Hi, a consumer brand has asked us for an entry-level robot vacuum with a dry mop, for people in small flats with hard floors who are buying their first one. We'd have it made for them under contract, about 100,000 a year. It has to be a cheap product, so every extra piece needs a reason. No app and no maps: one press and it wanders about, turning away from furniture and stairs by itself. It should also reach the dirt along skirting boards. They want it white with a pink top, and with a small ultraviolet light on the floor as a selling feature. We make no germ claims for the light.

The body should be no more than 310 mm across (anything soft may stick out) and pass under furniture with 70 mm clear. Keep it under 1 kg ready to run. It should run an hour on a charge and recharge overnight from an ordinary 5 V USB adapter. A calm pace is fine, between 0.15 and 0.3 m/s. It must get over floor joints and strip edges of 2 mm, and turn back from furniture at a push of no more than 2 N.

The dirt container should hold at least a third of a litre. People must be able to empty it from above with one hand, without the robot coming up too, and with the container out no finger may reach anything that spins inside. The cloth has to come off for washing. The battery should be replaceable with a screwdriver, and we need a proper off switch so that it doesn't arrive flat after weeks in a warehouse.

## Design

**What 70 mm of height has to hold**

The robot needs suction, a bin, a wiping cloth, two driven wheels and a cell. Height is the scarce dimension, so I start with a vertical section. The floor of the base lies at 8 to 10 mm, the plate of the blower's cover ends at 24.9, the bin with its cover takes 27 to 58, and the lid closes at 62. A low rim round the button makes it 62.4.

That works only because the blower motor doesn't stand under its impeller. Stacked, its 12.3 mm would bring the robot to about 75 mm, or come out of the bin's depth. So the motor stands in a tower of the base and the impeller wears a cup over it, with its 18 blades round the outside. At 62 mm diameter and 9,000 rpm the tips run at 29 m/s. Air density times that speed squared is about 1,000 Pa, and I count on half, 500 Pa with the slot shut. At work I expect 1.9 l/s. The riser from the suction slot is an oblong of 40 × 8, about 306 mm², so dirt rises at 6 m/s.

A driven brush roller would clean carpet better. It needs a fifth small geared motor at about 0.2 A. The robot without it draws 1.46 A: two wheels at 0.25, two side brushes at 0.2, the blower at 0.5, and 0.06 for sensors and lamp. With a roller the 2,000 mAh cell would last only 58 minutes once it has lost a fifth. The brief says hard floors, so I use a plain slot of 60 × 9 with a rubber scraper behind it. Two side brushes at (±80, −80) sweep a radius of 60. They reach 33 mm past the rim, into the skirting's corner, and inward to 20 mm from the centre line, inside the slot's 30.

The bin is about 146 × 123 × 28 inside, 500 ml. The upright filter sleeve takes 80 of that, and the inlet chimney and cover some more, which leaves about 400 ml.

**Keeping weight on the tyres**

At 960 g the robot weighs 9.4 N. Its wheels are fixed to the base, without springs, and a cloth plate fixed the same way would be a mistake: any cloth thicker than its gap would lift the body off the tyres. So the plate floats on four posts with a soft spring on each, 1 mm down and 2.5 up. The cloth then bears about 1.3 N, and the two tyres carry about 6.7 N between them whatever the cloth's wear. A caster in front takes the rest.

Each wheel has a size 130 motor at 7,500 rpm. A worm on a 30-tooth wheel, then 12 teeth on 36, give 90:1: 83 rpm on a 50 mm wheel, or 0.22 m/s. A train of spur gears would waste less, but it needs four stages of 3:1 to come near that ratio. Its motor would also lie across the case, which then grows from 18 to at least 28 mm on each side. The worm lets the motor lie lengthwise.

The motor's 0.6 mN m, times 90, times 0.5 for the worm and 0.9 for the spur stage, gives 0.024 N m at the wheel, or 1.9 N of push from both. The cloth drags with about 0.7 N at a friction of 0.5. Climbing a 2 mm edge takes 3.4 N × 25 mm × 0.39 = 0.033 N m a wheel, and the cloth's drag adds 0.35 N × 23 mm = 0.008: more than the running torque, but under half of the 0.09 at stall. The tyre needs a grip of nearly 0.6 for both, hence soft TPE with tread.

The side brushes use the same motor and worm on a 40-tooth gear, for 187 rpm and 0.012 N m. One motor type serves all four drives.

**Feeling furniture and stairs**

The front half of the skin is a bumper that slides back 3 mm on two sleeves. Its slots leave 0.3 mm a side at rest and 0.7 when pushed home, so that a slanting hit swings it where a close guide could jam. Two sprung levers push it forward, and each works a microswitch, which tells left from right. It should trip at 2.1 mm and about 1.3 N.

Three infrared sensors look down, at the front and at both sides. The front one lies 25 mm ahead of the caster's contact, which at 0.22 m/s gives the controller 0.12 s to stop, and 0.10 s with a full cell.

**Opening it without lifting it**

A pull at the lid's rear edge lifts the tail at 9.4 × 108 / 232, about 4.4 N. The cloth's springs help, so the tyres leave the floor at (9.4 × 108 − 1.3 × 136) / 232 = 3.6 N, and the lid's hook must let go below that. Its holding face leans 35 degrees and releases at about 3 N. Two sprung tongues press the bin on its foam seals with 2 N and let go at 5 N. Pulled at its grip, the robot would follow at about 7 N, but its tyres leave the floor at 5.8. A grille with 3.5 mm slots covers the blower's eye when the bin is out.

**Pieces and processes**

At 100,000 a year the plastic pieces are injection moulded. Skin, base and bin are ABS, with walls of 1.5 to 2 mm and about a degree of draft or less. Most edges where the two mould halves shut on each other lean 3.5 degrees, which forms tongues and windows without slides. Only the top shell, lid, filter frame and caster fork need slides. The gear cases are acetal, so that their own plain bores carry the steel shafts. Gears alternate between acetal and PA6, so that unlike plastics mesh. Axles and brush shafts are headed from steel wire. Cloth, scraper, seals, filter and lamp window are cut from sheet.

I buy motors with worms fitted, a protected 18650 cell, switches, sensors, plugs and screws. All five motors stalled would draw 5.3 A, so a self-resetting fuse that holds 3 A sits in the cell's line. Each kind of load has its own plug series or pole count, so a lead can't go where it does harm. Leads run along both sides of the blower. The charging leads weave through three posts that keep them off the left tyre.

**Building and servicing it**

Gear cases are greased and closed on the bench. The base takes everything from above except what belongs to its underside, such as caster, blower motor, mop plate and power switch. The top shell is built up separately with bin, lid, button and bumper, then lowered on and held by six screws from below. Ramps on the bumper's pads press the levers back as it comes down. The cell follows, behind a door with one screw. Brushes snap on and the cloth peels off hook tape.

**Check against the brief**

- Across: met, 280 mm. Height: met, 62.4 mm as drawn. It becomes 69.4 with the lid raised for the bin's inlet, and the tolerances on that must be worked out.
- Mass: to be tested; the estimate is 960 g, or 985 with the lid raised.
- Pace: met, 0.22 m/s at 3.7 V, and about 0.26 to 0.17 as the cell falls from 4.2 to 3.1 V.
- Run time: met on paper, 2,000 / 1,460 = 1.37 h with a new cell and 1,600 / 1,460 = 1.1 h with a fifth lost; to be tested. A 1,500 mAh cell of the same size costs less, but gives 1.03 h when new and falls short as it ages.
- Overnight charge: met, about 7.3 h at 0.3 A. The box must hold a USB lead with a 3.5 × 1.35 plug, which isn't among the model's pieces yet.
- 2 mm edges: to be tested. The brush hubs, the lowest hard pieces fixed in height, hang at 2.5 mm.
- Push on furniture: missed for the knock at full pace, and to be tested for a slow push. The switches should trip at about 1.3 N, but only 0.9 mm of travel is left then, 4 ms at full pace, so the bumper still runs onto its stops with a harder knock. Keeping that knock under 2 N takes at least 0.5 × 0.96 × 0.22² / 2 = 0.012 m of travel, so the buyer must say whether the limit covers it.
- Bin: missed. It has about 400 ml of free room, but only some 215 lies below the inlet's mouth, and dirt above that can block the flap. The mouth must rise by 118 ml / 140 cm² = 8.4 mm, and the bin's cover and the lid by 7, since the flap's tip swings up 10 mm and would have only 4.1. That leaves 0.6 mm under the furniture, adds about 25 g, and moves hinge, bumper, button and filter too. So it has to be worked out whether a flap that opens less wide can save some of that height.
- One-handed emptying: to be tested, since on paper less than 1 N lies between each release and the tyres' lift. The bin's own weight can use that up, so the tongues' release must be worked out again with it.
- Fingers: grille in place, to be tested with a probe.
- Washable cloth, cell by screwdriver, ultraviolet light: met. The cloth peels off, one screw and a plug free the cell, and a 395 nm LED shines on the floor.
- Off switch: met. A rocker turns off the transistor that feeds all loads. Even left on, the robot sleeps on 0.05 mA, or 8.4 mAh a week out of 2,000.
- Skirting boards: the brushes reach them; pick-up to be tested.
- Stairs: to be tested. No sensor looks down at the rear, so the robot backs off blind and must keep that move short. The controller lets it back for only half the time it has just driven straight forward, over floor its wheels have crossed, since without encoders it can't measure the way.
- White with a pink top: met in part. The lid is pink, but the deck ahead of it is white and the base is black. White edges round the drop sensors could scatter their infrared light back and hide a stair from them, and a pink deck is an extra piece, so I'd ask the buyer whether both colours may stay.
- Starting at one press and wandering by itself: to be tested with its software.
- Cost: not costed, so whether it's cheap enough stays open until pieces and moulds are priced.

I accept some weak spots for the price. 500 Pa is modest and won't clean carpet. Without encoders, turns are timed and drift as the cell empties. The wheels have no springs, slip clutches or seals, only a lip round the opening against hair. The caster swivels freely only while it stays greased, and an endurance run has to show how long that is.

The model below doesn't have the higher inlet, cover and lid yet, nor the USB lead. These, the tongues' holding force, the colours and the question about the knock must be settled before its release.

design.py (build123d, millimetres) builds the pieces and their assembly, and ends with product, the parts list, where each made piece names the folder of its shop programs. Its other words: bodies: what moves as one, the first standing still; joins: how the copies of a body hold; joints: a tree, each at 0 in the pose drawn; after: joints that move first; holds_by: the pair that keeps a setting, or hand, or load; lifted: off the floor for this move; stops: copies that meet at the end of a range; couples: gears, screws, belts and cables; followers: pushed along until they touch; rolls: how it runs on the floor; springs: their two ends; cables: drawn only; order: each copy with the way it comes from, and how far; show: about six seconds of the product at work; comes_out: pulls right out; along: threaded on before the wire is fixed; in_place: wound, tied or threaded where it sits; limbs: a latch, tab or flap that bends as part of its piece; yearly: how many are made in a year; spec: the ratings, loads, sizes and flows of such a product; turn: leaves its place by turning; drives: what moves each axis. Part 1 of 4:

FILE: design.py
"""Slim round robot vacuum with two side brushes and a dry mop. The front is -y, the robot's left is +x."""
import math

from build123d import *


# ---- Mouldings and screws
WALL, THIN, RIB, DRAFT = 2, 1.5, 1.2, 1  # shell wall, small parts' wall, rib, degrees
COVE, SMALL_COVE, RIB_COVE = WALL / 2, THIN / 2, 0.5  # inside corners of shell walls, thin walls and ribs
SHUT = 3.5  # degrees that an edge leans where one half of the mould shuts on the other
SCREW_D, PILOT, CLEAR, BOSS, FLANGE = 2.6, 2.1, 2.9, 5.6, 8.5  # self-tapping screw, its holes, boss and flange head
PIN_D, PIN_TIGHT, PIN_FREE = 2, 1.97, 2.2  # pins and motor shafts, pressed and running

# ---- Skin
TOP, RIM, CREASE, SEAM = 62, 61, 50, 17  # deck, rear rim, foot of the shoulder, white on black
UNDER, FLOOR = 8, 10  # faces of the base's floor
BUMPER_R, SHELL_R, BASE_R, LID_R = 140, 138.5, 137, 132
DECK = TOP - WALL  # underside of deck and lid
TRAY, TRAY_R = 56.6, 130.3  # floor under the lid
CEILING = TRAY - WALL
GAP_R, GAP_FRONT, GAP_REAR, GAP_FLARE = 133.8, 1, 7, (0.3, 0.8)  # gap at each end of the bumper, and the slopes of its sides
END_DRAFT = 0.55  # of the bumper's end faces, to both sides of the parting that crosses them
SKIRT_Y = -10  # the wall behind that gap ends here
HINGE_Y, HINGE_Z, KNUCKLE_R = -37.7, 59.5, 2.5
BAR_HALF, BAR_R = 113, 2
DECK_Y, LID_Y, LID_CORNER, LID_NOOK = HINGE_Y - 3, HINGE_Y + 2.4, 10.5, 1.2  # the edges on both sides of the hinge bar, and the lid's outer and inner corners
DECK_STEP = [(DECK_Y + 0.45, CEILING), (DECK_Y + 0.3, TRAY), (DECK_Y, TOP - 0.5)]  # the tray's front edge, and the wall from it up to the deck
EAR_X, EAR_L, HINGE_PIN_L = BAR_HALF + 0.4, 6.6, 16
LID_OPEN, STOP_ANGLE, STOP_R = 100, 45, (15.6, 18.5)  # the lid's stop: its slope, and its reach from the hinge
KEEL_X, KEEL_T, KEEL_R, KEEL_END = (114.5, 118.5), 1.7, 14, 46  # two webs under each ear
CHANNEL_X = (BAR_HALF + 0.1, EAR_X + EAR_L)  # their channel in the tray
NOTCH_W, NOTCH_Z = 46, 57.5  # finger notch
HOOK_Y, HOOK_Z, HOOK_W, HOOK_T, BARB = 124, 44, 8, 1.4, 1.1
RAMP = 35  # degrees between the holding face of each detent and the pull
RAMP_RISE = 1 / math.tan(math.radians(RAMP))
BARB_Z = HOOK_Z + 0.25 - BARB * RAMP_RISE
VENT_X, VENT_L, VENT_H, VENT_Z, VENT_PITCH, VENT_ROWS = 14.5, 23, 2.2, 33, 5.2, 5
BUTTON_Y, BUTTON_W, BUTTON_L, BUTTON_BULGE, BUTTON_CORNER = -75.5, 21, 22, 28, 6.5
SIGN_R, SIGN_W, LIGHT_Y = 4.8, 1.1, -7  # moulded power sign and the pinhole at its tip
ARM_X, ARM_Y, ARM_Z, ARM_T = 7, -48.5, 52, 1.4  # the button's flexible arms and their screws
BUMPER_FOOT, BUMPER_TOP, BUMPER_LIP, BUMPER_WALL, BUMPER_TRAVEL = 17.5, 59.7, 131.5, 1.8, 3
BUMPER_SHOULDER, BUMPER_BROW = [(BUMPER_R - 0.4, CREASE), (BUMPER_LIP + 4.2, BUMPER_TOP)], 2  # its slope, and the radius at its top
TAB_X, TAB_W, TAB_STEP, TAB_Z, SLEEVE_Y, SLEEVE_D = 84, 13, -93.5, 52, -83.5, 5.4  # the bumper's slotted tabs
TAB_LEAN = 0.4  # of the step in each tab
TAB_PLAY = 0.3, 0.7  # to each side, at rest and pushed home, so that a slanting hit swings the bumper
PORT_ANGLE, PORT_R, PORT_Z, PORT_W, PORT_SILL = 15, 138, 19.5, 7.3, 12.9  # charging socket: bearing, mouth, top, notch

# ---- Air way
SLOT_Y, SLOT_L, SLOT_W, SEAL_Z = -15, 40, 8, 24.9  # riser and chimney: the blower's 1.9 l/s rise at 6 m/s
MOUTH_L, MOUTH_W, NOZZLE_Z, FUNNEL_Z = 60, 9, 3.5, (6, 15)  # the suction slot, and the funnel from it to the riser
SKID_X, SKID_L = 22, 14  # two ramps lift the nozzle over a mat's edge
WELL_W, WELL_FRONT, WELL_REAR, WELL_CORNER, WELL_Z, WELL_WALL = 150, -33, 94, 10, 27, 1.8  # the bin's well
SCOOP_W, SCOOP_L, SCOOP_Y = 166, 20, 53  # room for the stirrups of the bin's cover
BIN_PLAY, BIN_TOP, CHIMNEY_Z = 0.4, 56.5, 44
BIN_FLOOR = WELL_Z + THIN
CATCH_Y, CATCH_Z, CATCH_W, CATCH_SLIT, CATCH_BUMP = 31, 36, 10.6, 1.7, 8  # two detents press the bin on its seals with 2 N, and let go at 5 N
CATCH_TIP, CATCH_PRELOAD, CATCH_CREST = -0.5, 0.4, 0.5  # the free barb's tip and the bump's crest, out from the well's side
LATCH_W, LATCH_H, LATCH_OUT, THUMB = 9, 9, 0.7, 4  # lugs for the bin's cover, and the flare of its thumb tabs
STIRRUP_X, STIRRUP_W, STIRRUP_WINDOW = WELL_W / 2 - BIN_PLAY + 0.2, LATCH_W + 7, LATCH_W + 0.6
SILL, LATCH_CREST = BIN_TOP - LATCH_H - 0.1, BIN_TOP - LATCH_H + 2
GRIP_D, GRIP_Z, GRIP_BAR = 38, 46.5, 2.2  # sunk pinch grip in the bin's cover
BAFFLE_Y, BAFFLE_L, BAFFLE_Z = 6, 64, 44  # it turns the dirt down, ahead of the filter
PEGS, PEG_Y, PEG_D, FLAP_T, FLAP_ROOT, STRAP_W = (-12, 0, 12), -27.8, 2, 0.7, 1.6, 3.5  # inlet flap, which 55 Pa hold open
OUTLET_D, COLLAR_H, FILTER_T, FILTER_H, FILTER_STRETCH = 51, 3, 2, 27, 0.2  # the upright filter sleeve round the bin's outlet; the cover presses on its edge
COLLAR_D = OUTLET_D + 2 * THIN
CAGE_D, CAGE_TOP, CAGE_RIB, CAGE_WINDOW = COLLAR_D + 0.4 + 2 * RIB, BIN_TOP - 0.2, 2, (32.5, 53.5)  # the filter's frame
FILTER_D, FILTER_Z = CAGE_D - FILTER_STRETCH, BIN_FLOOR + RIB
DISH_D, DISH_Z = GRIP_D + 2 * THIN + 2.4, GRIP_Z - THIN - 0.7  # the frame's closed top takes the grip
SEAL_W, SEAL_T = 3, 3  # rings of semi-closed-cell EPDM foam under the bin, 3 kPa at their 30% squeeze, 2.1 N in all
COVER_SEAL, COVER_LIP = 3, -BIN_PLAY - THIN - 2.1  # foam tape round the lip of the bin's cover, squeezed by 30%
FAN_Y, FAN_Z, FAN_D, FAN_INLET, FAN_BLADES, FAN_SHAFT = 45, 24, 62, 46, 18, 8  # blower: axis, motor face, impeller
GROOVE_X, GROOVE_W, GROOVE_Z = (-54, -42), 4, UNDER + 1.4  # the blower's leads go down a slot, and along a groove under the scroll
PLUG_WAY_L, PLUG_WAY_W = 8, 5.5  # the slot's wide end passes their JST PH plug, 5.8 x 4.5
DISC_Z, CROWN_Z = GROOVE_Z + RIB + 1, FAN_Z + 4  # the impeller's disc, and its cup over the motor
GRILLE_Z, GRILLE_SLOT, GRILLE_PITCH = FAN_Z + FAN_SHAFT + 2.3, 3.5, 5  # finger guard over the blower's eye
SCROLL_R, SCROLL_STEP, TONGUE, SCROLL_END, SCROLL_TOP, SCROLL_SEAT = 33.5, 2.6, 50, 86, 23.2, 19.5
SCROLL_PLAY = 0.2  # of the cover's skirt round the scroll
SCROLL_SCREWS = [(-33, 76), (-37, 16), (39, 15), (50, 70)]
FENCE_X, FENCE_Z = (-30, 51), 30.8  # walls of base and shell that lead the exhaust to the vents, and where they meet
MOP_Y, MOP_L, MOP_W, MOP_CORNER, MOP_T, TAPE_T, TAPE_PITCH = 36, 150, 70, 6, 3, 1, 46  # cloth and its hook tapes
MOP_Z = MOP_T + TAPE_T  # underside of the floating plate, with the cloth on the floor
MOP_DROP, MOP_LIFT = 1, UNDER - MOP_Z - THIN  # its travel
MOP_SCREW_X, MOP_SCREW_PITCH, CUP_D, CUP_Z = 68, 26, 8.4, 19  # its four posts slide in cups of the base
MOP_SPRING_D, MOP_SPRING_WIRE, MOP_SPRING_COILS, MOP_SPRING_FREE = 7.2, 0.45, 12, 14.6
MOP_SPRING_L = CUP_Z - MOP_Z - 2 * THIN
SCRAPER_Y, SCRAPER_L, SCRAPER_H, SCRAPER_T, SCRAPER_GRIP = -6.8, 66, 10.7, 1, 3  # 0.5 N folds it over a ridge of 1

# ---- Drives
MODULE, WORM_D, WORM_L, BACKLASH = 0.5, 5, 12, 0.05  # all gearing
LEAD, WORM_TIP, WORM_ROOT = math.pi * MODULE, WORM_D + 2 * MODULE, WORM_D - 2.5 * MODULE
WORM_GAP, MESH, WORM_CHAMFER = 2.2, 10.8, 0.8  # from the motor's face to the worm and to the mesh; its lead-in
WORM_WHEEL_N, PINION_N, AXLE_GEAR_N, BRUSH_GEAR_N, SHIFT = 30, 12, 36, 40, 0.3  # 90:1 and 40:1
GEAR_HALF, SPUR_Z = 2, 3.4  # half the width of the worm wheels, and the axle gear's inner face
MOTOR_D, MOTOR_FLATS, MOTOR_L, MOTOR_BOSS, MOTOR_TAB, MOTOR_SHAFT, MOTOR_RPM = 20.1, 15.1, 25, 6.1, 6.6, 9, 7500  # size 130
FAN_MOTOR_D, FAN_MOTOR_L, FAN_MOTOR_BOSS, FAN_MOTOR_HOLES, FAN_MOTOR_TAB, FAN_RPM = 24.4, 12.3, 6, 8.5, 8, 9000  # size 300
CASE_ROOM = MOTOR_FLATS / 2 + 0.05  # half depth of every gear case
CASE_HALF = CASE_ROOM + THIN
GEAR_END = CASE_ROOM - 0.6  # the spur gears' end faces
CRADLE, CASE_EDGE = MOTOR_D / 2 + 0.1, SMALL_COVE + THIN
WHEEL_X, WHEEL_Y, WHEEL_D, WHEEL_W, TYRE_T, TYRE_STRETCH = 105.5, 25, 50, 14, 3, 0.5  # the axle lies 17 behind the centre of mass
GEARBOX_X, AXLE_D, AXLE_ENDS, AXLE_COLLAR = 87.5, 3, (-10, 23), (4, 1)
IDLER = MODULE * (PINION_N + AXLE_GEAR_N) / 2 * math.sqrt(0.5)  # the compound gear stands 45 degrees ahead of and above the axle
WHEEL_WORM = IDLER - (MODULE * WORM_WHEEL_N + WORM_D) / 2
CASE_END, CASE_TOP, CASE_CORNER, CASE_SCREWS, CASE_PEG = 12.5, 19, 6, [(-36, 13.7), (2, 22.4)], (-23.5, 12.5)
FOOT_X, FOOT_Y, FOOT_OUT, TAIL_X = -36, -7, 13, 17  # the wheel module's three feet
BRUSH_X, BRUSH_Y, BRUSH_R, BRUSH_ARM, BRUSH_DROOP, BRUSH_Z = 80, -80, 60, 20, 8, 4.4  # the tufts reach 33 past the rim
BRUSH_WORM = -(MODULE * BRUSH_GEAR_N + WORM_D) / 2
GEAR_ROOM, WORM_END, WORM_SIDE = MODULE * BRUSH_GEAR_N / 2 + 1.3, 6.5, BRUSH_WORM - 6  # the brush case round gear and worm
HUB_TOP = UNDER - 0.7
BRUSH_SCREWS, BRUSH_PEG = [(10.5, -14), (-30, 3)], (0, 15)
SHAFT_D, HEX, HEX_Z, HEX_L, TUFT_D, TUFT_ROOT = 4, 5, 4, 4, 2.6, 8  # brush shaft with its 5 mm hexagon
BRUSH_GEAR_Z, BRUSH_GEAR_HUB, SEAT_D, SEAT_L = FLOOR + CASE_HALF, 3.8, 3, 6  # the gear, half its hub's length, and its knurled seat on the shaft
SHOULDER_Z = BRUSH_GEAR_Z - BRUSH_GEAR_HUB
SOCKET_AF, SOCKET_TOP, CLAW_W = HEX + 0.1, FLOOR - 0.5, 2  # the hub's socket and its two claws
CASTER_Y, TRAIL, ROLLER_D, ROLLER_W, FORK_R, FORK_Z = -105, 5, 16, 8, 12, 17.4
DOME_D, DOME_Z, STEM_D, STEM_Z = 30, 20, 6, 28  # the caster's socket
LEVER_X, LEVER_Y, LEVER_Z, LEVER_H, LEVER_T = 34, -108, 20, 5, 3  # bumper levers
NOSE_X, NOSE_Y, NOSE_R, PAD_W, PAD_RAMP = 66, -110, 2.5, 5, 2  # the levers' noses, and the bumper's pads that push them
LEVER_STOP = 54, -110.9  # without the bumper, the noses stand 0.2 further forward
SPRING_X, SPRING_D, SPRING_WIRE, SPRING_COILS, SPRING_L, SPRING_FREE = 60, 4.4, 0.3, 11, 13, 18  # the bumper trips at 1.3 N
BUFFER_X, BUFFER_Y = 38, -129.4  # ribs that take a knock on the bumper's foot
LEVER_BACK = LEVER_Y + LEVER_T / 2

# ---- Frame and electrics
TOWERS = [((24, -120), DECK, 47), ((48, -22), WELL_Z - WELL_WALL, 17), ((84, 92), CEILING, 47)]  # shell screws, on both sides: place, root and foot of the boss
BAY_Y, BAY_L, BAY_W, BAY_Z, CELL_D, CELL_L = 110, 69.4, 19.4, 29, 18.6, 69  # protected 18650 cell
NOOK_X, NOOK_CORNER, CELL_STOP_Z = -58, (13, 6.2), 23  # finger room round the cell's plug, its corner at the rim, and the rib that stops the cell
DOOR_END, DOOR_SCREW, DOOR_TAB_Y, DOOR_TAB_W, DOOR_SLIDE = NOOK_X - 2.5, 38.8, 106.3, 9, 3
CELL_BOARD_X, CELL_BOARD_Z, CELL_BOARD_L, CELL_BOARD_W = -45.5, 33, 24, 18
CELL_SOCKET_X, CELL_PAD_X, CELL_SCREW = 3, 9.3, -7.5  # on that board
BOARD_Y, BOARD_Z, BOARD_L, BOARD_W, BOARD_T, BOARD_CORNER = -80.5, 40, 130, 45, 1.6, 3
BOARD_POSTS = [(20, -64), (58, -84)]  # on both sides
PORT_BOARD_R, PORT_BOARD_L, PORT_BOARD_W, PORT_SCREW, PORT_PADS = 128, 14, 28, 10, (-5, 1.5)
JACK_FRONT, JACK_SLOT, JACK_SLOTS = 10.8, (2.2, 0.8), [(0, 0, 90), (5, 0, 90), (2.5, 3.3, 0)]  # barrel socket 3.5 x 1.35: centre, sleeve, switch
SWITCH_X, SWITCH_Y, SWITCH_T, SWITCH_PITCH, SWITCH_HINGE = 46.5, -98.95, 5.8, 6.5, (-5.4, 5.3)  # microswitches 13 x 6
SWITCH_REST = 1.4  # degrees that their levers are pressed at rest: they trip at 2.1 of the bumper's 3
TACT_H, TACT_TRAVEL, TACT_GAP = 7, 0.25, 0.5
ROCKER, ROCKER_CUT = (64, 102), (13.5, 8.5)  # power switch
SENSORS, SENSOR = [(110, -52, 90), (-110, -52, 90), (0, -125.5, 0)], (10.2, 5.8, 7)  # drop sensors
LAMP_Y, LAMP_Z, WINDOW_D, WINDOW_T = -48, 18.5, 9, 1  # ultraviolet LED
LANE_X, GUIDE_Y, GUIDE_D = 58, (-8, 79), 2.4  # cable lanes beside the blower
WEAVE_X, WEAVE_Y, WEAVE_Z = 120, (-38, -15, 8), 31  # the charging leads are woven through three posts, which keep them off the tyre
PITCH, PLUG_H = {"PH": 2, "XH": 2.5, "ZH": 1.5}, {"PH": 8, "XH": 9.8, "ZH": 5.6}  # three JST series, and their mated heights
HEADER = {"PH": (1.95, -2.8, 1.7, 6), "XH": (2.45, -3.4, 2.35, 7), "ZH": (1.5, -2.2, 1.3, 4.5)}  # their ends past the outer pins, front, back and height
VH_PITCH, VH_HOLE, VH_BASE, VH_H, VH_BACK, VH_TAIL = 3.96, 1.7, 3.2, 16.5, 4.8, 4  # JST VH: header's base, mated height, pins to the back, bent tails
SUPPLY = -53, -73.5, -90  # the cell's socket on the main board, and its turn
KINDS = {  # series and poles
    "Two-pole": ("PH", 2), "Three-pole": ("PH", 3), "Large two-pole": ("XH", 2), "Small two-pole": ("ZH", 2), "Small three-pole": ("ZH", 3), "Small four-pole": ("ZH", 4),
}
FOR_MOTOR, FOR_SENSOR, FOR_WHEEL, FOR_SWITCH, FOR_LAMP, FOR_CHARGER = KINDS.values()  # a lead fits only the sockets of its own kind of load
PLUGS = {  # place on the main board, turn, series, poles
    "left brush": (29, -63, 0, *FOR_MOTOR), "charge": (38, -63, 0, *FOR_CHARGER), "left wheel": (47, -63, 0, *FOR_WHEEL), "left drop": (57, -63, 0, *FOR_SENSOR),
    "right brush": (-29, -63, 0, *FOR_MOTOR), "blower": (-38, -63, 0, *FOR_MOTOR), "right wheel": (-47, -63, 0, *FOR_WHEEL), "right drop": (-57, -63, 0, *FOR_SENSOR),
    "power": (60, -73, 90, *FOR_SWITCH), "left bump": (46, -98, 0, *FOR_SWITCH), "right bump": (-46, -98, 0, *FOR_SWITCH),
    "front drop": (14, -98, 0, *FOR_SENSOR), "lamp": (-14, -98, 0, *FOR_LAMP),
}

LOW, HIGH = (Align.CENTER, Align.CENTER, Align.MIN), (Align.CENTER, Align.CENTER, Align.MAX)
CUT = Mode.SUBTRACT


# ---- Places
def both(*spots):
    """Each spot and its mirror image."""
    return [(side * x, y) for x, y in spots for side in (1, -1)]


def spot(place, *point):
    return tuple(round(v, 3) for v in (place * Pos(*point)).position)


WHEEL_UNITS = [Plane.YZ.offset(side * GEARBOX_X).location * Pos(WHEEL_Y, WHEEL_D / 2) for side in (1, -1)]
BRUSH_UNITS = [Plane((side * BRUSH_X, BRUSH_Y, FLOOR + CASE_HALF), (side, 0, 0), (0, 0, -side)).location for side in (1, -1)]
PORT = Rot(0, 0, PORT_ANGLE)
BOARD_SCREWS, CELL_SCREWS = both(*BOARD_POSTS), [(CELL_BOARD_X + CELL_SCREW, BAY_Y)]
SWITCH_SCREWS = both((SWITCH_X - SWITCH_PITCH / 2, SWITCH_Y))
MOP_SCREWS = both(*[(MOP_SCREW_X, MOP_Y + k * MOP_SCREW_PITCH / 2) for k in (-1, 1)])
FEET = [spot(unit, x, 0, z)[:2] for unit in WHEEL_UNITS for x, z in ((FOOT_X, FOOT_OUT), (FOOT_X, -FOOT_OUT), (TAIL_X, 0))]
FOOT_Z = WHEEL_D / 2 + FOOT_Y - WALL / 2
BRUSH_FEET = [spot(unit, *at)[:2] for unit in BRUSH_UNITS for at in BRUSH_SCREWS]
PORT_SCREWS = [spot(PORT, PORT_BOARD_R, side * PORT_SCREW)[:2] for side in (1, -1)]
VENTS = [(side * VENT_X, VENT_Z + (k - (VENT_ROWS - 1) / 2) * VENT_PITCH) for side in (1, -1) for k in range(VENT_ROWS)]


# ---- Features that mouldings share
def edges_at(shape, z):
    return shape.edges().filter_by(lambda edge: all(abs((edge @ t).Z - z) < 1e-3 for t in (0, 0.5, 1)))


def nearest(items, *points):
    return [items.sort_by_distance(point)[0] for point in points]


def blended(block, root, tip, foot, nose):
    """A feature whose tip is rounded by nose, and whose root runs with the radius foot into the face that it stands on."""
    if nose:
        block = block.fillet(nose, edges_at(block, tip))
    if foot:
        ground = Solid.make_box(400, 400, 1, Plane((-200, -200, root - 1 if tip > root else root)))
        block += ground
        block = block.fillet(foot, [edge for edge in edges_at(block, root) if edge.length < 400]) - ground
    return block


def rise(root, tip, draft=DRAFT, at=None, mode=Mode.ADD, foot=0.0, nose=0.0):
    """Extrudes the last sketch from the height root to tip, narrowing toward the tip; its sizes hold at the root, or at the height at."""
    way = math.copysign(1, tip - root)
    blocks = extrude(amount=abs(tip - root), dir=(0, 0, way), mode=Mode.PRIVATE).moved(Pos(0, 0, root)).solids()
    if draft:
        neutral = Plane((0, 0, root if at is None else at), z_dir=(0, 0, way))
        blocks = [block.draft([f for f in block.faces() if abs(f.normal_at().Z) < 0.5], neutral, draft) for block in blocks]
    add([blended(block, root, tip, foot, nose) for block in blocks], mode=mode)


def posts(spots, root, tip, d, draft=DRAFT, mode=Mode.ADD, foot=0.0, nose=0.0):
    """Round posts, or cored holes, of diameter d at the tip."""
    length, way = abs(tip - root), math.copysign(1, tip - root)
    wide = d / 2 + length * math.tan(math.radians(draft))
    planes = [Plane((x, y, root), (1, 0, 0), (0, 0, way)) for x, y in spots]
    blocks = [Solid.make_cone(wide, d / 2, length, p) if draft else Solid.make_cylinder(wide, length, p) for p in planes]
    add([blended(block, root, tip, foot, nose) for block in blocks], mode=mode)


def holes(spots, mouth, end, d, lead=0.0):
    """Pin holes, with a lead-in at the mouth."""
    posts(spots, mouth, end, d, 0, CUT)
    if lead:
        posts(spots, mouth, mouth + math.copysign(lead, end - mouth), d, 45, CUT)


def pilots(spots, mouth, end):
    """Drafted holes for self-tapping screws, of the pilot's size halfway along the thread."""
    posts(spots, mouth, end, PILOT - 2 * (abs(end - mouth) - 3) * math.tan(math.radians(0.6)), 0.6, CUT)
    posts(spots, mouth, mouth + math.copysign(0.5, end - mouth), PILOT - 0.2, 45, CUT)


def turned(*corners, mode=Mode.ADD):
    """Revolves an outline of (radius, height) about z; a third number rounds that corner."""
    with BuildSketch(Plane.XZ) as outline:
        Polygon(*[c[:2] for c in corners], align=None)
        for r, z, radius in (c for c in corners if len(c) == 3):
            fillet(outline.vertices().sort_by_distance((r, z, 0))[0], radius)
    revolve(outline.sketch, Axis.Z, mode=mode)


def span(x0, x1, y0, y1, r=0.0, mode=Mode.ADD):
    """A rectangle in the open sketch, by its edges."""
    with Locations(((x0 + x1) / 2, (y0 + y1) / 2)):
        RectangleRounded(abs(x1 - x0), abs(y1 - y0), r, mode=mode) if r else Rectangle(abs(x1 - x0), abs(y1 - y0), mode=mode)


def gap_line(y, slope):
    """Six corners round all that lies ahead of a line which passes the gaps at y and flares rearward."""
    return [(side * x, y + slope * (x - GAP_R) if rear else -150) for side in (1, -1) for x, rear in ((150, False), (150, True), (126, True))[::side]]


def button_plan(grow):
    with BuildSketch() as plan:
        for k, (x, y) in enumerate([(s * (BUTTON_BULGE - BUTTON_W / 2), 0) for s in (1, -1)] + [(0, s * (BUTTON_BULGE - BUTTON_L / 2)) for s in (1, -1)]):
            with Locations((x, BUTTON_Y + y)):
                Circle(BUTTON_BULGE + grow, mode=Mode.INTERSECT if k else Mode.ADD)
        fillet([v for v in plan.vertices() if abs(v.X) > 5 and abs(v.Y - BUTTON_Y) > 5], BUTTON_CORNER + grow)
    return plan.sketch


def well_plan(grow, scoops=True):
    with BuildSketch() as plan:
        span(-WELL_W / 2 - grow, WELL_W / 2 + grow, WELL_FRONT - grow, WELL_REAR + grow, WELL_CORNER + grow)
        if scoops:
            with Locations((0, SCOOP_Y)):
                RectangleRounded(SCOOP_W + 2 * grow, SCOOP_L + 2 * grow, 5 + grow)
            fillet(nearest(plan.vertices(), *both(*[(WELL_W / 2 + grow, SCOOP_Y + k * (SCOOP_L / 2 + grow)) for k in (-1, 1)])), COVE + WELL_WALL - grow)
    return plan.sketch


def port_plan():
    """The notch round the charging socket, at the seam of base and shell."""
    with BuildSketch() as plan:
        with Locations(PORT * Pos(BASE_R - 1, 0)):
            Rectangle(9, PORT_W)
    return plan.sketch


def slot_plan(grow, length=SLOT_L, width=SLOT_W):
    with BuildSketch() as plan:
        with Locations((0, SLOT_Y)):
            SlotOverall(length + 2 * grow, width + 2 * grow)
    return plan.sketch


def riser(grow):
    """The air's way from the suction slot through the funnel to the bin's seal, or the wall round it."""
    sections = [(slot_plan(grow + 0.05, MOUTH_L, MOUTH_W), NOZZLE_Z), (slot_plan(grow, MOUTH_L, MOUTH_W), FUNNEL_Z[0] + grow / 2),
                (slot_plan(grow + 0.2), FUNNEL_Z[1] + grow / 2), (slot_plan(grow), SEAL_Z)]
    with BuildPart() as way:
        loft([plan.moved(Pos(0, 0, z)) for plan, z in sections], ruled=True)
    return way.part


def scroll_plan(grow, end=SCROLL_END):
    """The blower's scroll: four tangent arcs that widen anticlockwise from the tongue, and the outlet to the rear."""
    a = SCROLL_STEP / 2
    tongue = -a + SCROLL_R * math.cos(math.radians(TONGUE)) - grow
    start = math.degrees(math.acos((tongue + a) / (SCROLL_R + grow)))
    with BuildSketch() as plan:
        with BuildLine():
            arcs = [CenterArc((x * a, FAN_Y + y * a), SCROLL_R + grow + k * SCROLL_STEP, max(90 * k, start), 90 * (k + 1) - max(90 * k, start))
                    for k, (x, y) in enumerate(((-1, 1), (-1, -1), (1, -1), (1, 1)))]
            Polyline(arcs[-1] @ 1, ((arcs[-1] @ 1).X, end), (tongue, end), arcs[0] @ 0)
        make_face()
    return plan.sketch


def fence_plan(front, thickness=THIN, reach=150):
    """The exhaust's walls behind the line y = front: two to the rim, and one across, on both sides of the scroll's outlet."""
    with BuildSketch() as plan:
        for x in FENCE_X:
            span(x - thickness / 2, x + thickness / 2, front, 140)
        if front < WELL_REAR:
            span(*FENCE_X, front, front + thickness)
            add(scroll_plan(0.5, WELL_REAR), mode=CUT)
        Circle(reach, mode=Mode.INTERSECT)
    return plan.sketch


def bay_plan(grow, start=NOOK_X, end=BAY_L / 2):
    """The cell's bay and the nook at its end, whose rear corner gives way to the rim."""
    (dx, dy), front, rear = NOOK_CORNER, BAY_Y - BAY_W / 2, BAY_Y + BAY_W / 2
    with BuildSketch() as plan:
        Polygon((start, front), (end, front), (end, rear), (NOOK_X + dx, rear), (start, rear - dy - (NOOK_X - start) * dy / dx), align=None)
        fillet(plan.vertices(), 1)
        if grow:
            offset(amount=grow)
    return plan.sketch


def door_plan(grow, slide=0.0):
    with BuildSketch() as plan:
        add(bay_plan(1 + grow, DOOR_END + 1, BAY_L / 2 + slide))
        span(0, DOOR_SCREW + 4 + slide + grow, BAY_Y - 5 - grow, BAY_Y + 5 + grow, 3 + grow)
    return plan.sketch


def swing(r, angle):
    """(y, z) at r from the lid's hinge, angle degrees under the shut lid."""
    return HINGE_Y + r * math.cos(math.radians(angle)), HINGE_Z - r * math.sin(math.radians(angle))


LUG = [swing(KEEL_R, STOP_ANGLE + LID_OPEN), swing(STOP_R[1], STOP_ANGLE + LID_OPEN), swing(STOP_R[1], 160), swing(KEEL_R + 1, 170), swing(2, 170)]  # on each keel


def keel_channels():
    """The room in the tray through which the lid's keels swing."""
    front, (y, z) = DECK_Y - WALL - 1.5, swing(STOP_R[0], STOP_ANGLE)
    with BuildPart() as room:
        with BuildSketch():
            for side in (1, -1):
                span(side * CHANNEL_X[0], side * CHANNEL_X[1], -60, 60)
        rise(DECK, z - 2, 0.6, at=TRAY)
        with BuildSketch(Plane.YZ):
            Polygon((front, DECK), (front, z - 2), (y - 0.05, z - 2), (y, z + 0.55), (KEEL_END, TRAY), (KEEL_END, DECK), align=None)
        extrude(amount=150, both=True, mode=Mode.INTERSECT)
        fillet(nearest(room.edges(), *[(side * x, 0, z) for side in (1, -1) for x in CHANNEL_X]), SMALL_COVE)
    return room.part


def catch_windows():
    """The plan, at the tray, of the window round each detent."""
    with BuildSketch() as plan:
        for side in (1, -1):
            span(side * (WELL_W / 2 - 0.5), side * (WELL_W / 2 + 5), CATCH_Y - CATCH_W / 2 - CATCH_SLIT, CATCH_Y + CATCH_W / 2 + CATCH_SLIT)
    return plan.sketch


def side_profile(y, width, level, *corners):
    """A profile of (distance out from the well's side, height), on both sides about y. It has the width at that level, and narrows downward."""
    with BuildPart() as block:
        with BuildSketch():
            span(-100, 100, y - width / 2, y + width / 2)
        rise(TOP, WELL_Z, SHUT, at=level)
        with BuildSketch(Plane.XZ) as profile:
            Polygon(*[(WELL_W / 2 + c[0], c[1]) for c in corners], align=None)
            for out, z, radius in (c for c in corners if len(c) == 3):
                fillet(nearest(profile.vertices(), (WELL_W / 2 + out, z)), radius)
            mirror(about=Plane.YZ)
        extrude(amount=150, both=True, mode=Mode.INTERSECT)
    return block.part


# ---- Skin
def make_top_shell():
    with BuildPart() as room:
        turned((0, SEAM), (SHELL_R - WALL, SEAM), (SHELL_R - WALL - 0.4, CREASE - 0.3, 3), (SHELL_R - WALL - 1.7, CEILING), (0, CEILING))
        with BuildSketch():
            Polygon(*gap_line(GAP_REAR + 2.5, GAP_FLARE[1]), align=None)
        rise(TOP, SEAM, 0.7, at=SEAM, mode=CUT)
        turned((0, SEAM), (GAP_R - WALL, SEAM), (TRAY_R - WALL, CEILING), (0, CEILING))
        with BuildSketch():  # the exhaust's walls
            add(fence_plan(WELL_REAR + 0.5, RIB))
        rise(CEILING, FENCE_Z + 0.3, 0.55, at=FENCE_Z + 0.3, mode=CUT)
        with BuildSketch():  # the outside of the bin's well
            add(well_plan(WELL_WALL))
        rise(CEILING, WELL_Z - WELL_WALL, at=TRAY, mode=CUT, nose=COVE + WELL_WALL)
        upright = [(x + k * RIB, y) for x in FENCE_X for k in (-1, 1) for y in (WELL_REAR + WELL_WALL, math.sqrt(SHELL_R**2 - x**2))] + both((SHELL_R, GAP_REAR + 5))
        fillet(nearest(room.edges(), *[(x, y, CREASE - 8) for x, y in upright]), COVE + 0.2)
        fillet(edges_at(room.part, CEILING), COVE)
    with BuildPart() as deck:  # the front deck and the tray under the lid; the deck's edge runs straight past the lid's corners, which need the room to swing
        turned((0, CEILING), (TRAY_R, CEILING), (TRAY_R, TRAY), (TRAY_R + 0.1, DECK), (LID_R, DECK), (LID_R - 0.1, TOP, 1.2), (0, TOP))
        with BuildSketch(Plane.YZ) as section:
            Polygon((-150, DECK), (DECK_Y - WALL - 0.1, DECK), (DECK_Y - WALL, CEILING), (150, CEILING), (150, TRAY), *DECK_STEP[1:], (DECK_Y - 0.5, TOP), (-150, TOP), align=None)
            fillet(nearest(section.vertices(), (DECK_Y - WALL, DECK)), COVE)
        extrude(amount=150, both=True, mode=Mode.INTERSECT)
        with BuildSketch():  # the step ends at the keels' channels, clear of the bumper's lip
            for side in (1, -1):
                span(side * (CHANNEL_X[1] - 1), side * 150, DECK_Y - WALL - 1.5, DECK_STEP[0][0])
        rise(CEILING, DECK, 0, mode=CUT)
    with BuildPart() as bar:  # hinge bar
        with BuildSketch(Plane.YZ):
            with Locations((HINGE_Y, HINGE_Z)):
                Circle(BAR_R)
            span(DECK_Y - 1, HINGE_Y + BAR_R, TRAY, HINGE_Z)
        extrude(amount=BAR_HALF, both=True)
        with BuildSketch():  # its ends follow the lid's inner corners
            span(-BAR_HALF, BAR_HALF, DECK_Y - 3, HINGE_Y + BAR_R, LID_NOOK - 0.4)
        rise(TRAY, TOP, 0, mode=Mode.INTERSECT)
        with BuildSketch():  # its root on the tray
            span(2 - BAR_HALF, BAR_HALF - 2, HINGE_Y, HINGE_Y + BAR_R)
        rise(TRAY, TRAY + 1, 0, foot=SMALL_COVE)
    with BuildPart() as troughs:  # round the keels' channels; their slanted fronts stop the lid
        stop_y, stop_z = swing(STOP_R[1] + 0.5, STOP_ANGLE)
        with BuildSketch():
            for side in (1, -1):
                span(side * (CHANNEL_X[0] - THIN), side * (CHANNEL_X[1] + THIN), -60, 60)
        rise(CEILING, stop_z, 0.6, at=TRAY, foot=SMALL_COVE)
        with BuildSketch(Plane.YZ):
            Polygon(swing(5, STOP_ANGLE), (stop_y, stop_z), (stop_y + 6, stop_z + 2.3), (KEEL_END + 4, CEILING + 0.8), align=None)
        extrude(amount=150, both=True, mode=Mode.INTERSECT)
    with BuildPart() as shell:
        turned((0, SEAM), (SHELL_R, SEAM), (SHELL_R - 0.4, CREASE, 4), (LID_R + 3, RIM, 1.5), (LID_R + 0.5, RIM), (LID_R + 0.4, TRAY, SMALL_COVE), (0, TRAY))
        with BuildSketch():
            Polygon(*gap_line(GAP_REAR, GAP_FLARE[1]), align=None)
        rise(TOP, SEAM, 0.7, at=SEAM, mode=CUT)
        turned((0, SEAM), (GAP_R, SEAM), (TRAY_R, CEILING), (0, CEILING))  # skirts behind the gaps
        add(room.part, mode=CUT)
        with BuildSketch():
            span(-150, 150, -150, SKIRT_Y)
            Circle(TRAY_R - 20, mode=CUT)
        rise(SEAM, CEILING, SHUT, mode=CUT)
        add(deck.part)
        with BuildSketch():  # finger notch
            span(-NOTCH_W / 2, NOTCH_W / 2, LID_R - 10, 150)
        rise(TOP, NOTCH_Z, 5, mode=CUT)
        add(bar.part)
        with BuildSketch():  # the bar is cored from below
            span(9 - BAR_HALF, BAR_HALF - 9, DECK_Y - 4, HINGE_Y, 1.2)
        rise(CEILING, HINGE_Z - WALL, mode=CUT, nose=COVE)
        with Locations((BAR_HALF, HINGE_Y, HINGE_Z), (-BAR_HALF, HINGE_Y, HINGE_Z)):
            Cylinder(PIN_TIGHT / 2, 2 * (EAR_X - BAR_HALF + HINGE_PIN_L - EAR_L), rotation=(0, 90, 0), mode=CUT)
        add(troughs.part)
        add(keel_channels(), mode=CUT)
        with BuildSketch():  # the rib that the lid rests on
            Circle(LID_R - 4.4)
            Circle(LID_R - 4.4 - RIB, mode=CUT)
            span(-150, 150, -150, -28, mode=CUT)
            span(-150, 150, KEEL_END - 18, KEEL_END + 20, mode=CUT)
            span(-NOTCH_W / 2, NOTCH_W / 2, 0, 150, mode=CUT)
        rise(TRAY, DECK, 0.6, foot=RIB_COVE)
        with BuildSketch():  # the bin's well, with ways for the two seals
            add(well_plan(0))
        rise(TRAY, WELL_Z, mode=CUT, nose=COVE)
        with BuildSketch():
            add(slot_plan(SEAL_W + 0.7))
            with Locations((0, FAN_Y)):
                Circle(OUTLET_D / 2 + SEAL_W + 0.7)
        rise(WELL_Z, WELL_Z - WELL_WALL, 0, mode=CUT)
        with BuildSketch():  # a barbed tongue in each side of the well
            add(catch_windows())
        rise(WELL_Z - WELL_WALL, CEILING, SHUT, at=CEILING, mode=CUT)
        face, foot = CATCH_CREST + 0.1, CATCH_Z - (CATCH_CREST + 0.1 - CATCH_TIP) * RAMP_RISE
        add(side_profile(CATCH_Y, CATCH_W, CEILING, (-2, TRAY), (-2, CEILING), (face + 0.2, CEILING), (face + 0.25, TRAY)), mode=CUT)
        add(side_profile(CATCH_Y, CATCH_W, CEILING, (face + 0.2, CEILING), (face, CATCH_Z + 5), (CATCH_TIP, CATCH_Z + 0.8), (CATCH_TIP, CATCH_Z), (face, foot),
                         (face + 1.15, foot), (face + 1.5, CEILING, RIB_COVE), (face + 2.5, CEILING), (face + 1.5, CEILING + 1)))
        with BuildSketch():  # socket for the lid's hook
            span(-HOOK_W / 2 - 2.5, HOOK_W / 2 + 2.5, HOOK_Y - 5.5, HOOK_Y + 2, 2)
        rise(CEILING, HOOK_Z, 4, at=HOOK_Z, foot=COVE)
        with BuildSketch():
            span(-HOOK_W / 2 - 0.7, HOOK_W / 2 + 0.7, HOOK_Y - 3.7, HOOK_Y + 0.2, RIB_COVE)
        rise(TRAY, HOOK_Z, 4, at=HOOK_Z, mode=CUT)
        with BuildSketch():  # raised rim and opening for the button
            add(button_plan(1.9))
        rise(TOP, TOP + 0.4, 50)
        with BuildSketch():
            add(button_plan(0.5))
        rise(TOP + 0.4, DECK, 0, mode=CUT)
        with BuildSketch():  # ribs under the deck
            with Locations(*both((64, -56))):
                Rectangle(88, RIB)
            span(-58, 58, -102 - RIB / 2, -102 + RIB / 2)
            with Locations(*both((40, -79))):
                Rectangle(RIB, 46)
        rise(DECK, DECK - 3, 0.5, foot=RIB_COVE)
        with BuildSketch():  # shoulders of the bumper's sleeves
            with Locations(*both((TAB_X, SLEEVE_Y))):
                Rectangle(TAB_W - 2, RIB + 0.2)
        rise(DECK, TAB_Z + BUMPER_WALL + 0.3, 0.5, foot=RIB_COVE)
        for spots, root, tip, d in (*[(both(place), root, foot, BOSS) for place, root, foot in TOWERS],
                                    (both((TAB_X, SLEEVE_Y)), DECK, TAB_Z - 0.1, SLEEVE_D), (both((ARM_X, ARM_Y)), DECK, ARM_Z + ARM_T, BOSS)):
            posts(spots, root, tip, d, 0.6, foot=SMALL_COVE)  # screw bosses
            pilots(spots, tip, root + 0.6)
        with BuildSketch(Plane.XZ.offset(-LID_R)):  # exhaust vents
            with Locations(*VENTS):
                SlotOverall(VENT_L, VENT_H)
        extrude(amount=-10, mode=CUT)
        with BuildSketch():  # notch over the charging socket
            add(port_plan())
        rise(SEAM, PORT_Z + 0.2, SHUT, mode=CUT)
    return shell.part


def make_lid():
    with BuildPart() as keels:  # they brace the ears, and their lugs meet the stop: the robot tips at 4 N on the open lid, long before they yield
        with BuildSketch():
            with Locations(*both(*[(x, 0) for x in KEEL_X])):
                Rectangle(KEEL_T, 150)
            for side in (1, -1):  # the two webs join in one lug
                span(side * KEEL_X[0], side * KEEL_X[1], -75, HINGE_Y - 5)
        rise(DECK, HINGE_Z - KEEL_R - 1, 0.55, foot=RIB_COVE)
        with BuildSketch(Plane.YZ) as profile:
            with BuildLine():
                Polyline(*LUG, (HINGE_Y, DECK), (KEEL_END + 18, DECK), (KEEL_END - 0.5, TRAY + 0.6), swing(KEEL_R, STOP_ANGLE))
                ThreePointArc(swing(KEEL_R, STOP_ANGLE), swing(KEEL_R, 90), LUG[0])
            make_face()
            for corner, radius in ((LUG[0], 1.2), (swing(KEEL_R, STOP_ANGLE), 4)):
                fillet(profile.vertices().sort_by_distance((*corner, 0))[0], radius)
        extrude(amount=150, both=True, mode=Mode.INTERSECT)
        with BuildSketch():  # they run out short of the rim, and their roots keep clear of the hinge bar
            span(-150, 150, 0, 150)
            Circle(LID_R - 1, mode=CUT)
            span(-EAR_X, EAR_X, -50, LID_Y, LID_NOOK)
        rise(DECK, TRAY, 0, mode=CUT)
    with BuildPart() as lid:
        with BuildSketch() as plan:
            Circle(LID_R)
            span(-150, 150, -150, HINGE_Y - KNUCKLE_R, mode=CUT)
            fillet(plan.vertices().group_by(Axis.Y)[0], LID_CORNER)
            span(-EAR_X, EAR_X, -50, LID_Y, LID_NOOK, mode=CUT)  # room for the hinge bar
        rise(DECK, TOP, 0)
        fillet(lid.faces().sort_by(Axis.Z)[-1].edges(), 0.8)
        with BuildSketch(Plane.YZ):  # the ears are round about the hinge
            span(HINGE_Y - 5, HINGE_Y, DECK - 1, TOP + 1)
            with Locations((HINGE_Y, HINGE_Z)):
                Circle(KNUCKLE_R, mode=CUT)
        extrude(amount=150, both=True, mode=CUT)
        with Locations(*[(x, y, HINGE_Z) for x, y in both((EAR_X + EAR_L / 2, HINGE_Y))]):
            Cylinder(KNUCKLE_R, EAR_L, rotation=(0, 90, 0))
            Box(EAR_L, KNUCKLE_R, DECK - HINGE_Z, align=(Align.CENTER, Align.MIN, Align.MIN))
        add(keels.part)
        with Locations(*[(x, y, HINGE_Z) for x, y in both((EAR_X + EAR_L / 2, HINGE_Y))]):
            Cylinder(PIN_FREE / 2, 30, rotation=(0, 90, 0), mode=CUT)
        with BuildSketch():  # rib along the straight edge
            span(-KEEL_X[0], KEEL_X[0], LID_Y + 0.8, LID_Y + 0.8 + RIB)
        rise(DECK, TRAY + 0.6, 0.6, foot=RIB_COVE)
        with BuildSketch(Plane.YZ):  # hook
            Polygon((HOOK_Y, DECK), (HOOK_Y, BARB_Z + BARB * RAMP_RISE), (HOOK_Y + BARB, BARB_Z), (HOOK_Y + BARB, BARB_Z - 0.5), (HOOK_Y - 0.4, BARB_Z - 3.3),
                    (HOOK_Y - HOOK_T + 0.2, BARB_Z - 3.3), (HOOK_Y - HOOK_T, DECK), align=None)
        extrude(amount=HOOK_W / 2, both=True)
    return lid.part


def tab_plan(front):
    with BuildSketch() as plan:
        for side in (1, -1):
            span(side * (TAB_X - TAB_W / 2), side * (TAB_X + TAB_W / 2), front, SLEEVE_Y + 6)
    return plan.sketch


END_X = math.sqrt(BUMPER_R**2 - (GAP_FRONT + GAP_FLARE[0] * (BUMPER_R - GAP_R))**2)  # the outer corner of each end, at the foot
END_Y = GAP_FRONT + GAP_FLARE[0] * (END_X - GAP_R) - (CREASE - BUMPER_FOOT) * math.tan(math.radians(END_DRAFT)) * math.hypot(1, GAP_FLARE[0])


def make_bumper():
    foot, under, pad = BUMPER_FOOT, BUMPER_TOP - BUMPER_WALL, NOSE_Y - NOSE_R - 0.06
    with BuildPart() as room:
        turned((0, foot), (BUMPER_R - BUMPER_WALL, foot), (BUMPER_R - BUMPER_WALL - 0.4, CREASE - 0.3), (BUMPER_LIP + 2.9, under), (0, under))
        with BuildSketch():  # ribs with pads that push the levers
            for side in (1, -1):
                span(side * NOSE_X - RIB / 2, side * NOSE_X + RIB / 2, -130, pad - 0.5)
                span(side * NOSE_X - PAD_W / 2, side * NOSE_X + PAD_W / 2, pad - RIB, pad)
        rise(under, foot, 0.55, at=foot, mode=CUT)
        roots = both(*[(NOSE_X + k * RIB, y) for k in (-1, 1) for y in (pad - RIB - 0.5, -math.sqrt((BUMPER_R - BUMPER_WALL - 0.5)**2 - (NOSE_X + k * RIB)**2))])
        fillet(nearest(room.edges(), *[(x, y, foot + 15) for x, y in roots]), SMALL_COVE)
        with BuildSketch(Plane.YZ):  # ramps at their feet press the levers back as the top is lowered
            Polygon((pad - 0.9, foot), (pad + 0.5, foot), (pad + 0.5, foot + PAD_RAMP * 1.4 / 0.9), align=None)
        extrude(amount=NOSE_X + PAD_W, both=True)
    with BuildPart() as tabs:  # stepped and slotted
        with BuildSketch():
            add(tab_plan(-110))
            Circle(BUMPER_LIP + 1.5, mode=Mode.INTERSECT)
        rise(BUMPER_TOP, TAB_Z, at=TAB_Z)
        with BuildSketch(Plane.YZ):
            step = TAB_STEP + BUMPER_WALL
            Polygon((-120, BUMPER_TOP), (-120, under), (TAB_STEP - TAB_LEAN, under), (TAB_STEP, TAB_Z), (-60, TAB_Z), (-60, TAB_Z + BUMPER_WALL), (step, TAB_Z + BUMPER_WALL), (step - TAB_LEAN, BUMPER_TOP), align=None)
        extrude(amount=150, both=True, mode=Mode.INTERSECT)
        with BuildSketch(mode=Mode.PRIVATE) as slot:
            flare, end = (TAB_PLAY[1] - TAB_PLAY[0]) / BUMPER_TRAVEL, SLEEVE_D / 2 + 0.04
            Polygon(*[(side * (SLEEVE_D / 2 + TAB_PLAY[0] - flare * y), y) for side in (1, -1) for y in (-BUMPER_TRAVEL - end, end)[::side]], align=None)
            fillet(slot.vertices(), 2.5)
        with BuildSketch():
            with Locations(*both((TAB_X, SLEEVE_Y))):
                add(slot.sketch)
        rise(TAB_Z, TAB_Z + BUMPER_WALL, 0, mode=CUT)
    with BuildPart() as bumper:
        turned((0, foot), (BUMPER_R, foot), (*BUMPER_SHOULDER[0], 4), (*BUMPER_SHOULDER[1], BUMPER_BROW), (BUMPER_LIP, BUMPER_TOP), (BUMPER_LIP, under), (0, under))
        add(room.part, mode=CUT)
        with BuildSketch():
            Polygon(*gap_line(GAP_FRONT, GAP_FLARE[0]), align=None)
        rise(TOP, SEAM, END_DRAFT, at=CREASE, mode=Mode.INTERSECT)
        with BuildSketch():  # the outer edge of each end is drafted the other way, so that the parting slants across it
            span(-150, 150, -150, END_Y)
        rise(foot, TOP, END_DRAFT, mode=Mode.INTERSECT)
        add(tabs.part)
    return bumper.part


def make_button():
    face, under = TOP + 0.2, TOP - 1.6
    with BuildPart() as button:
        with BuildSketch():
            add(button_plan(0))
        rise(ARM_Z, face, 0.6, at=face)
        fillet(button.faces().sort_by(Axis.Z)[-1].edges(), 0.6)
        with BuildSketch():
            add(button_plan(-1.4))
        rise(ARM_Z, under, 0.6, at=face, mode=CUT, nose=SMALL_COVE)
        with BuildSketch():  # cross stem over the switch
            with Locations((0, BUTTON_Y)):
                Rectangle(5, THIN)
                Rectangle(THIN, 5)
        rise(under, BOARD_Z + BOARD_T + TACT_H + TACT_GAP, 0.6, foot=RIB_COVE)
        with BuildSketch():  # two flexible arms on a bar
            for side in (1, -1):
                span(side * ARM_X - 1.2, side * ARM_X + 1.2, BUTTON_Y + BUTTON_L / 2 - 1.9, ARM_Y)
            with Locations((0, ARM_Y)):
                SlotCenterToCenter(2 * ARM_X, 7)
            with Locations(*both((ARM_X, ARM_Y))):
                Circle(CLEAR / 2, mode=CUT)
        rise(ARM_Z, ARM_Z + ARM_T, 0)
        with BuildSketch():  # power sign
            with Locations((0, BUTTON_Y)):
                Circle(SIGN_R + SIGN_W / 2)
                Circle(SIGN_R - SIGN_W / 2, mode=CUT)
            span(-1.9, 1.9, BUTTON_Y - 10, BUTTON_Y, mode=CUT)
            span(-SIGN_W / 2, SIGN_W / 2, BUTTON_Y + LIGHT_Y, BUTTON_Y - 1)
        rise(face, face - 0.3, 0, mode=CUT)
        holes([(0, BUTTON_Y + LIGHT_Y)], face, under, 1.3)
    return button.part
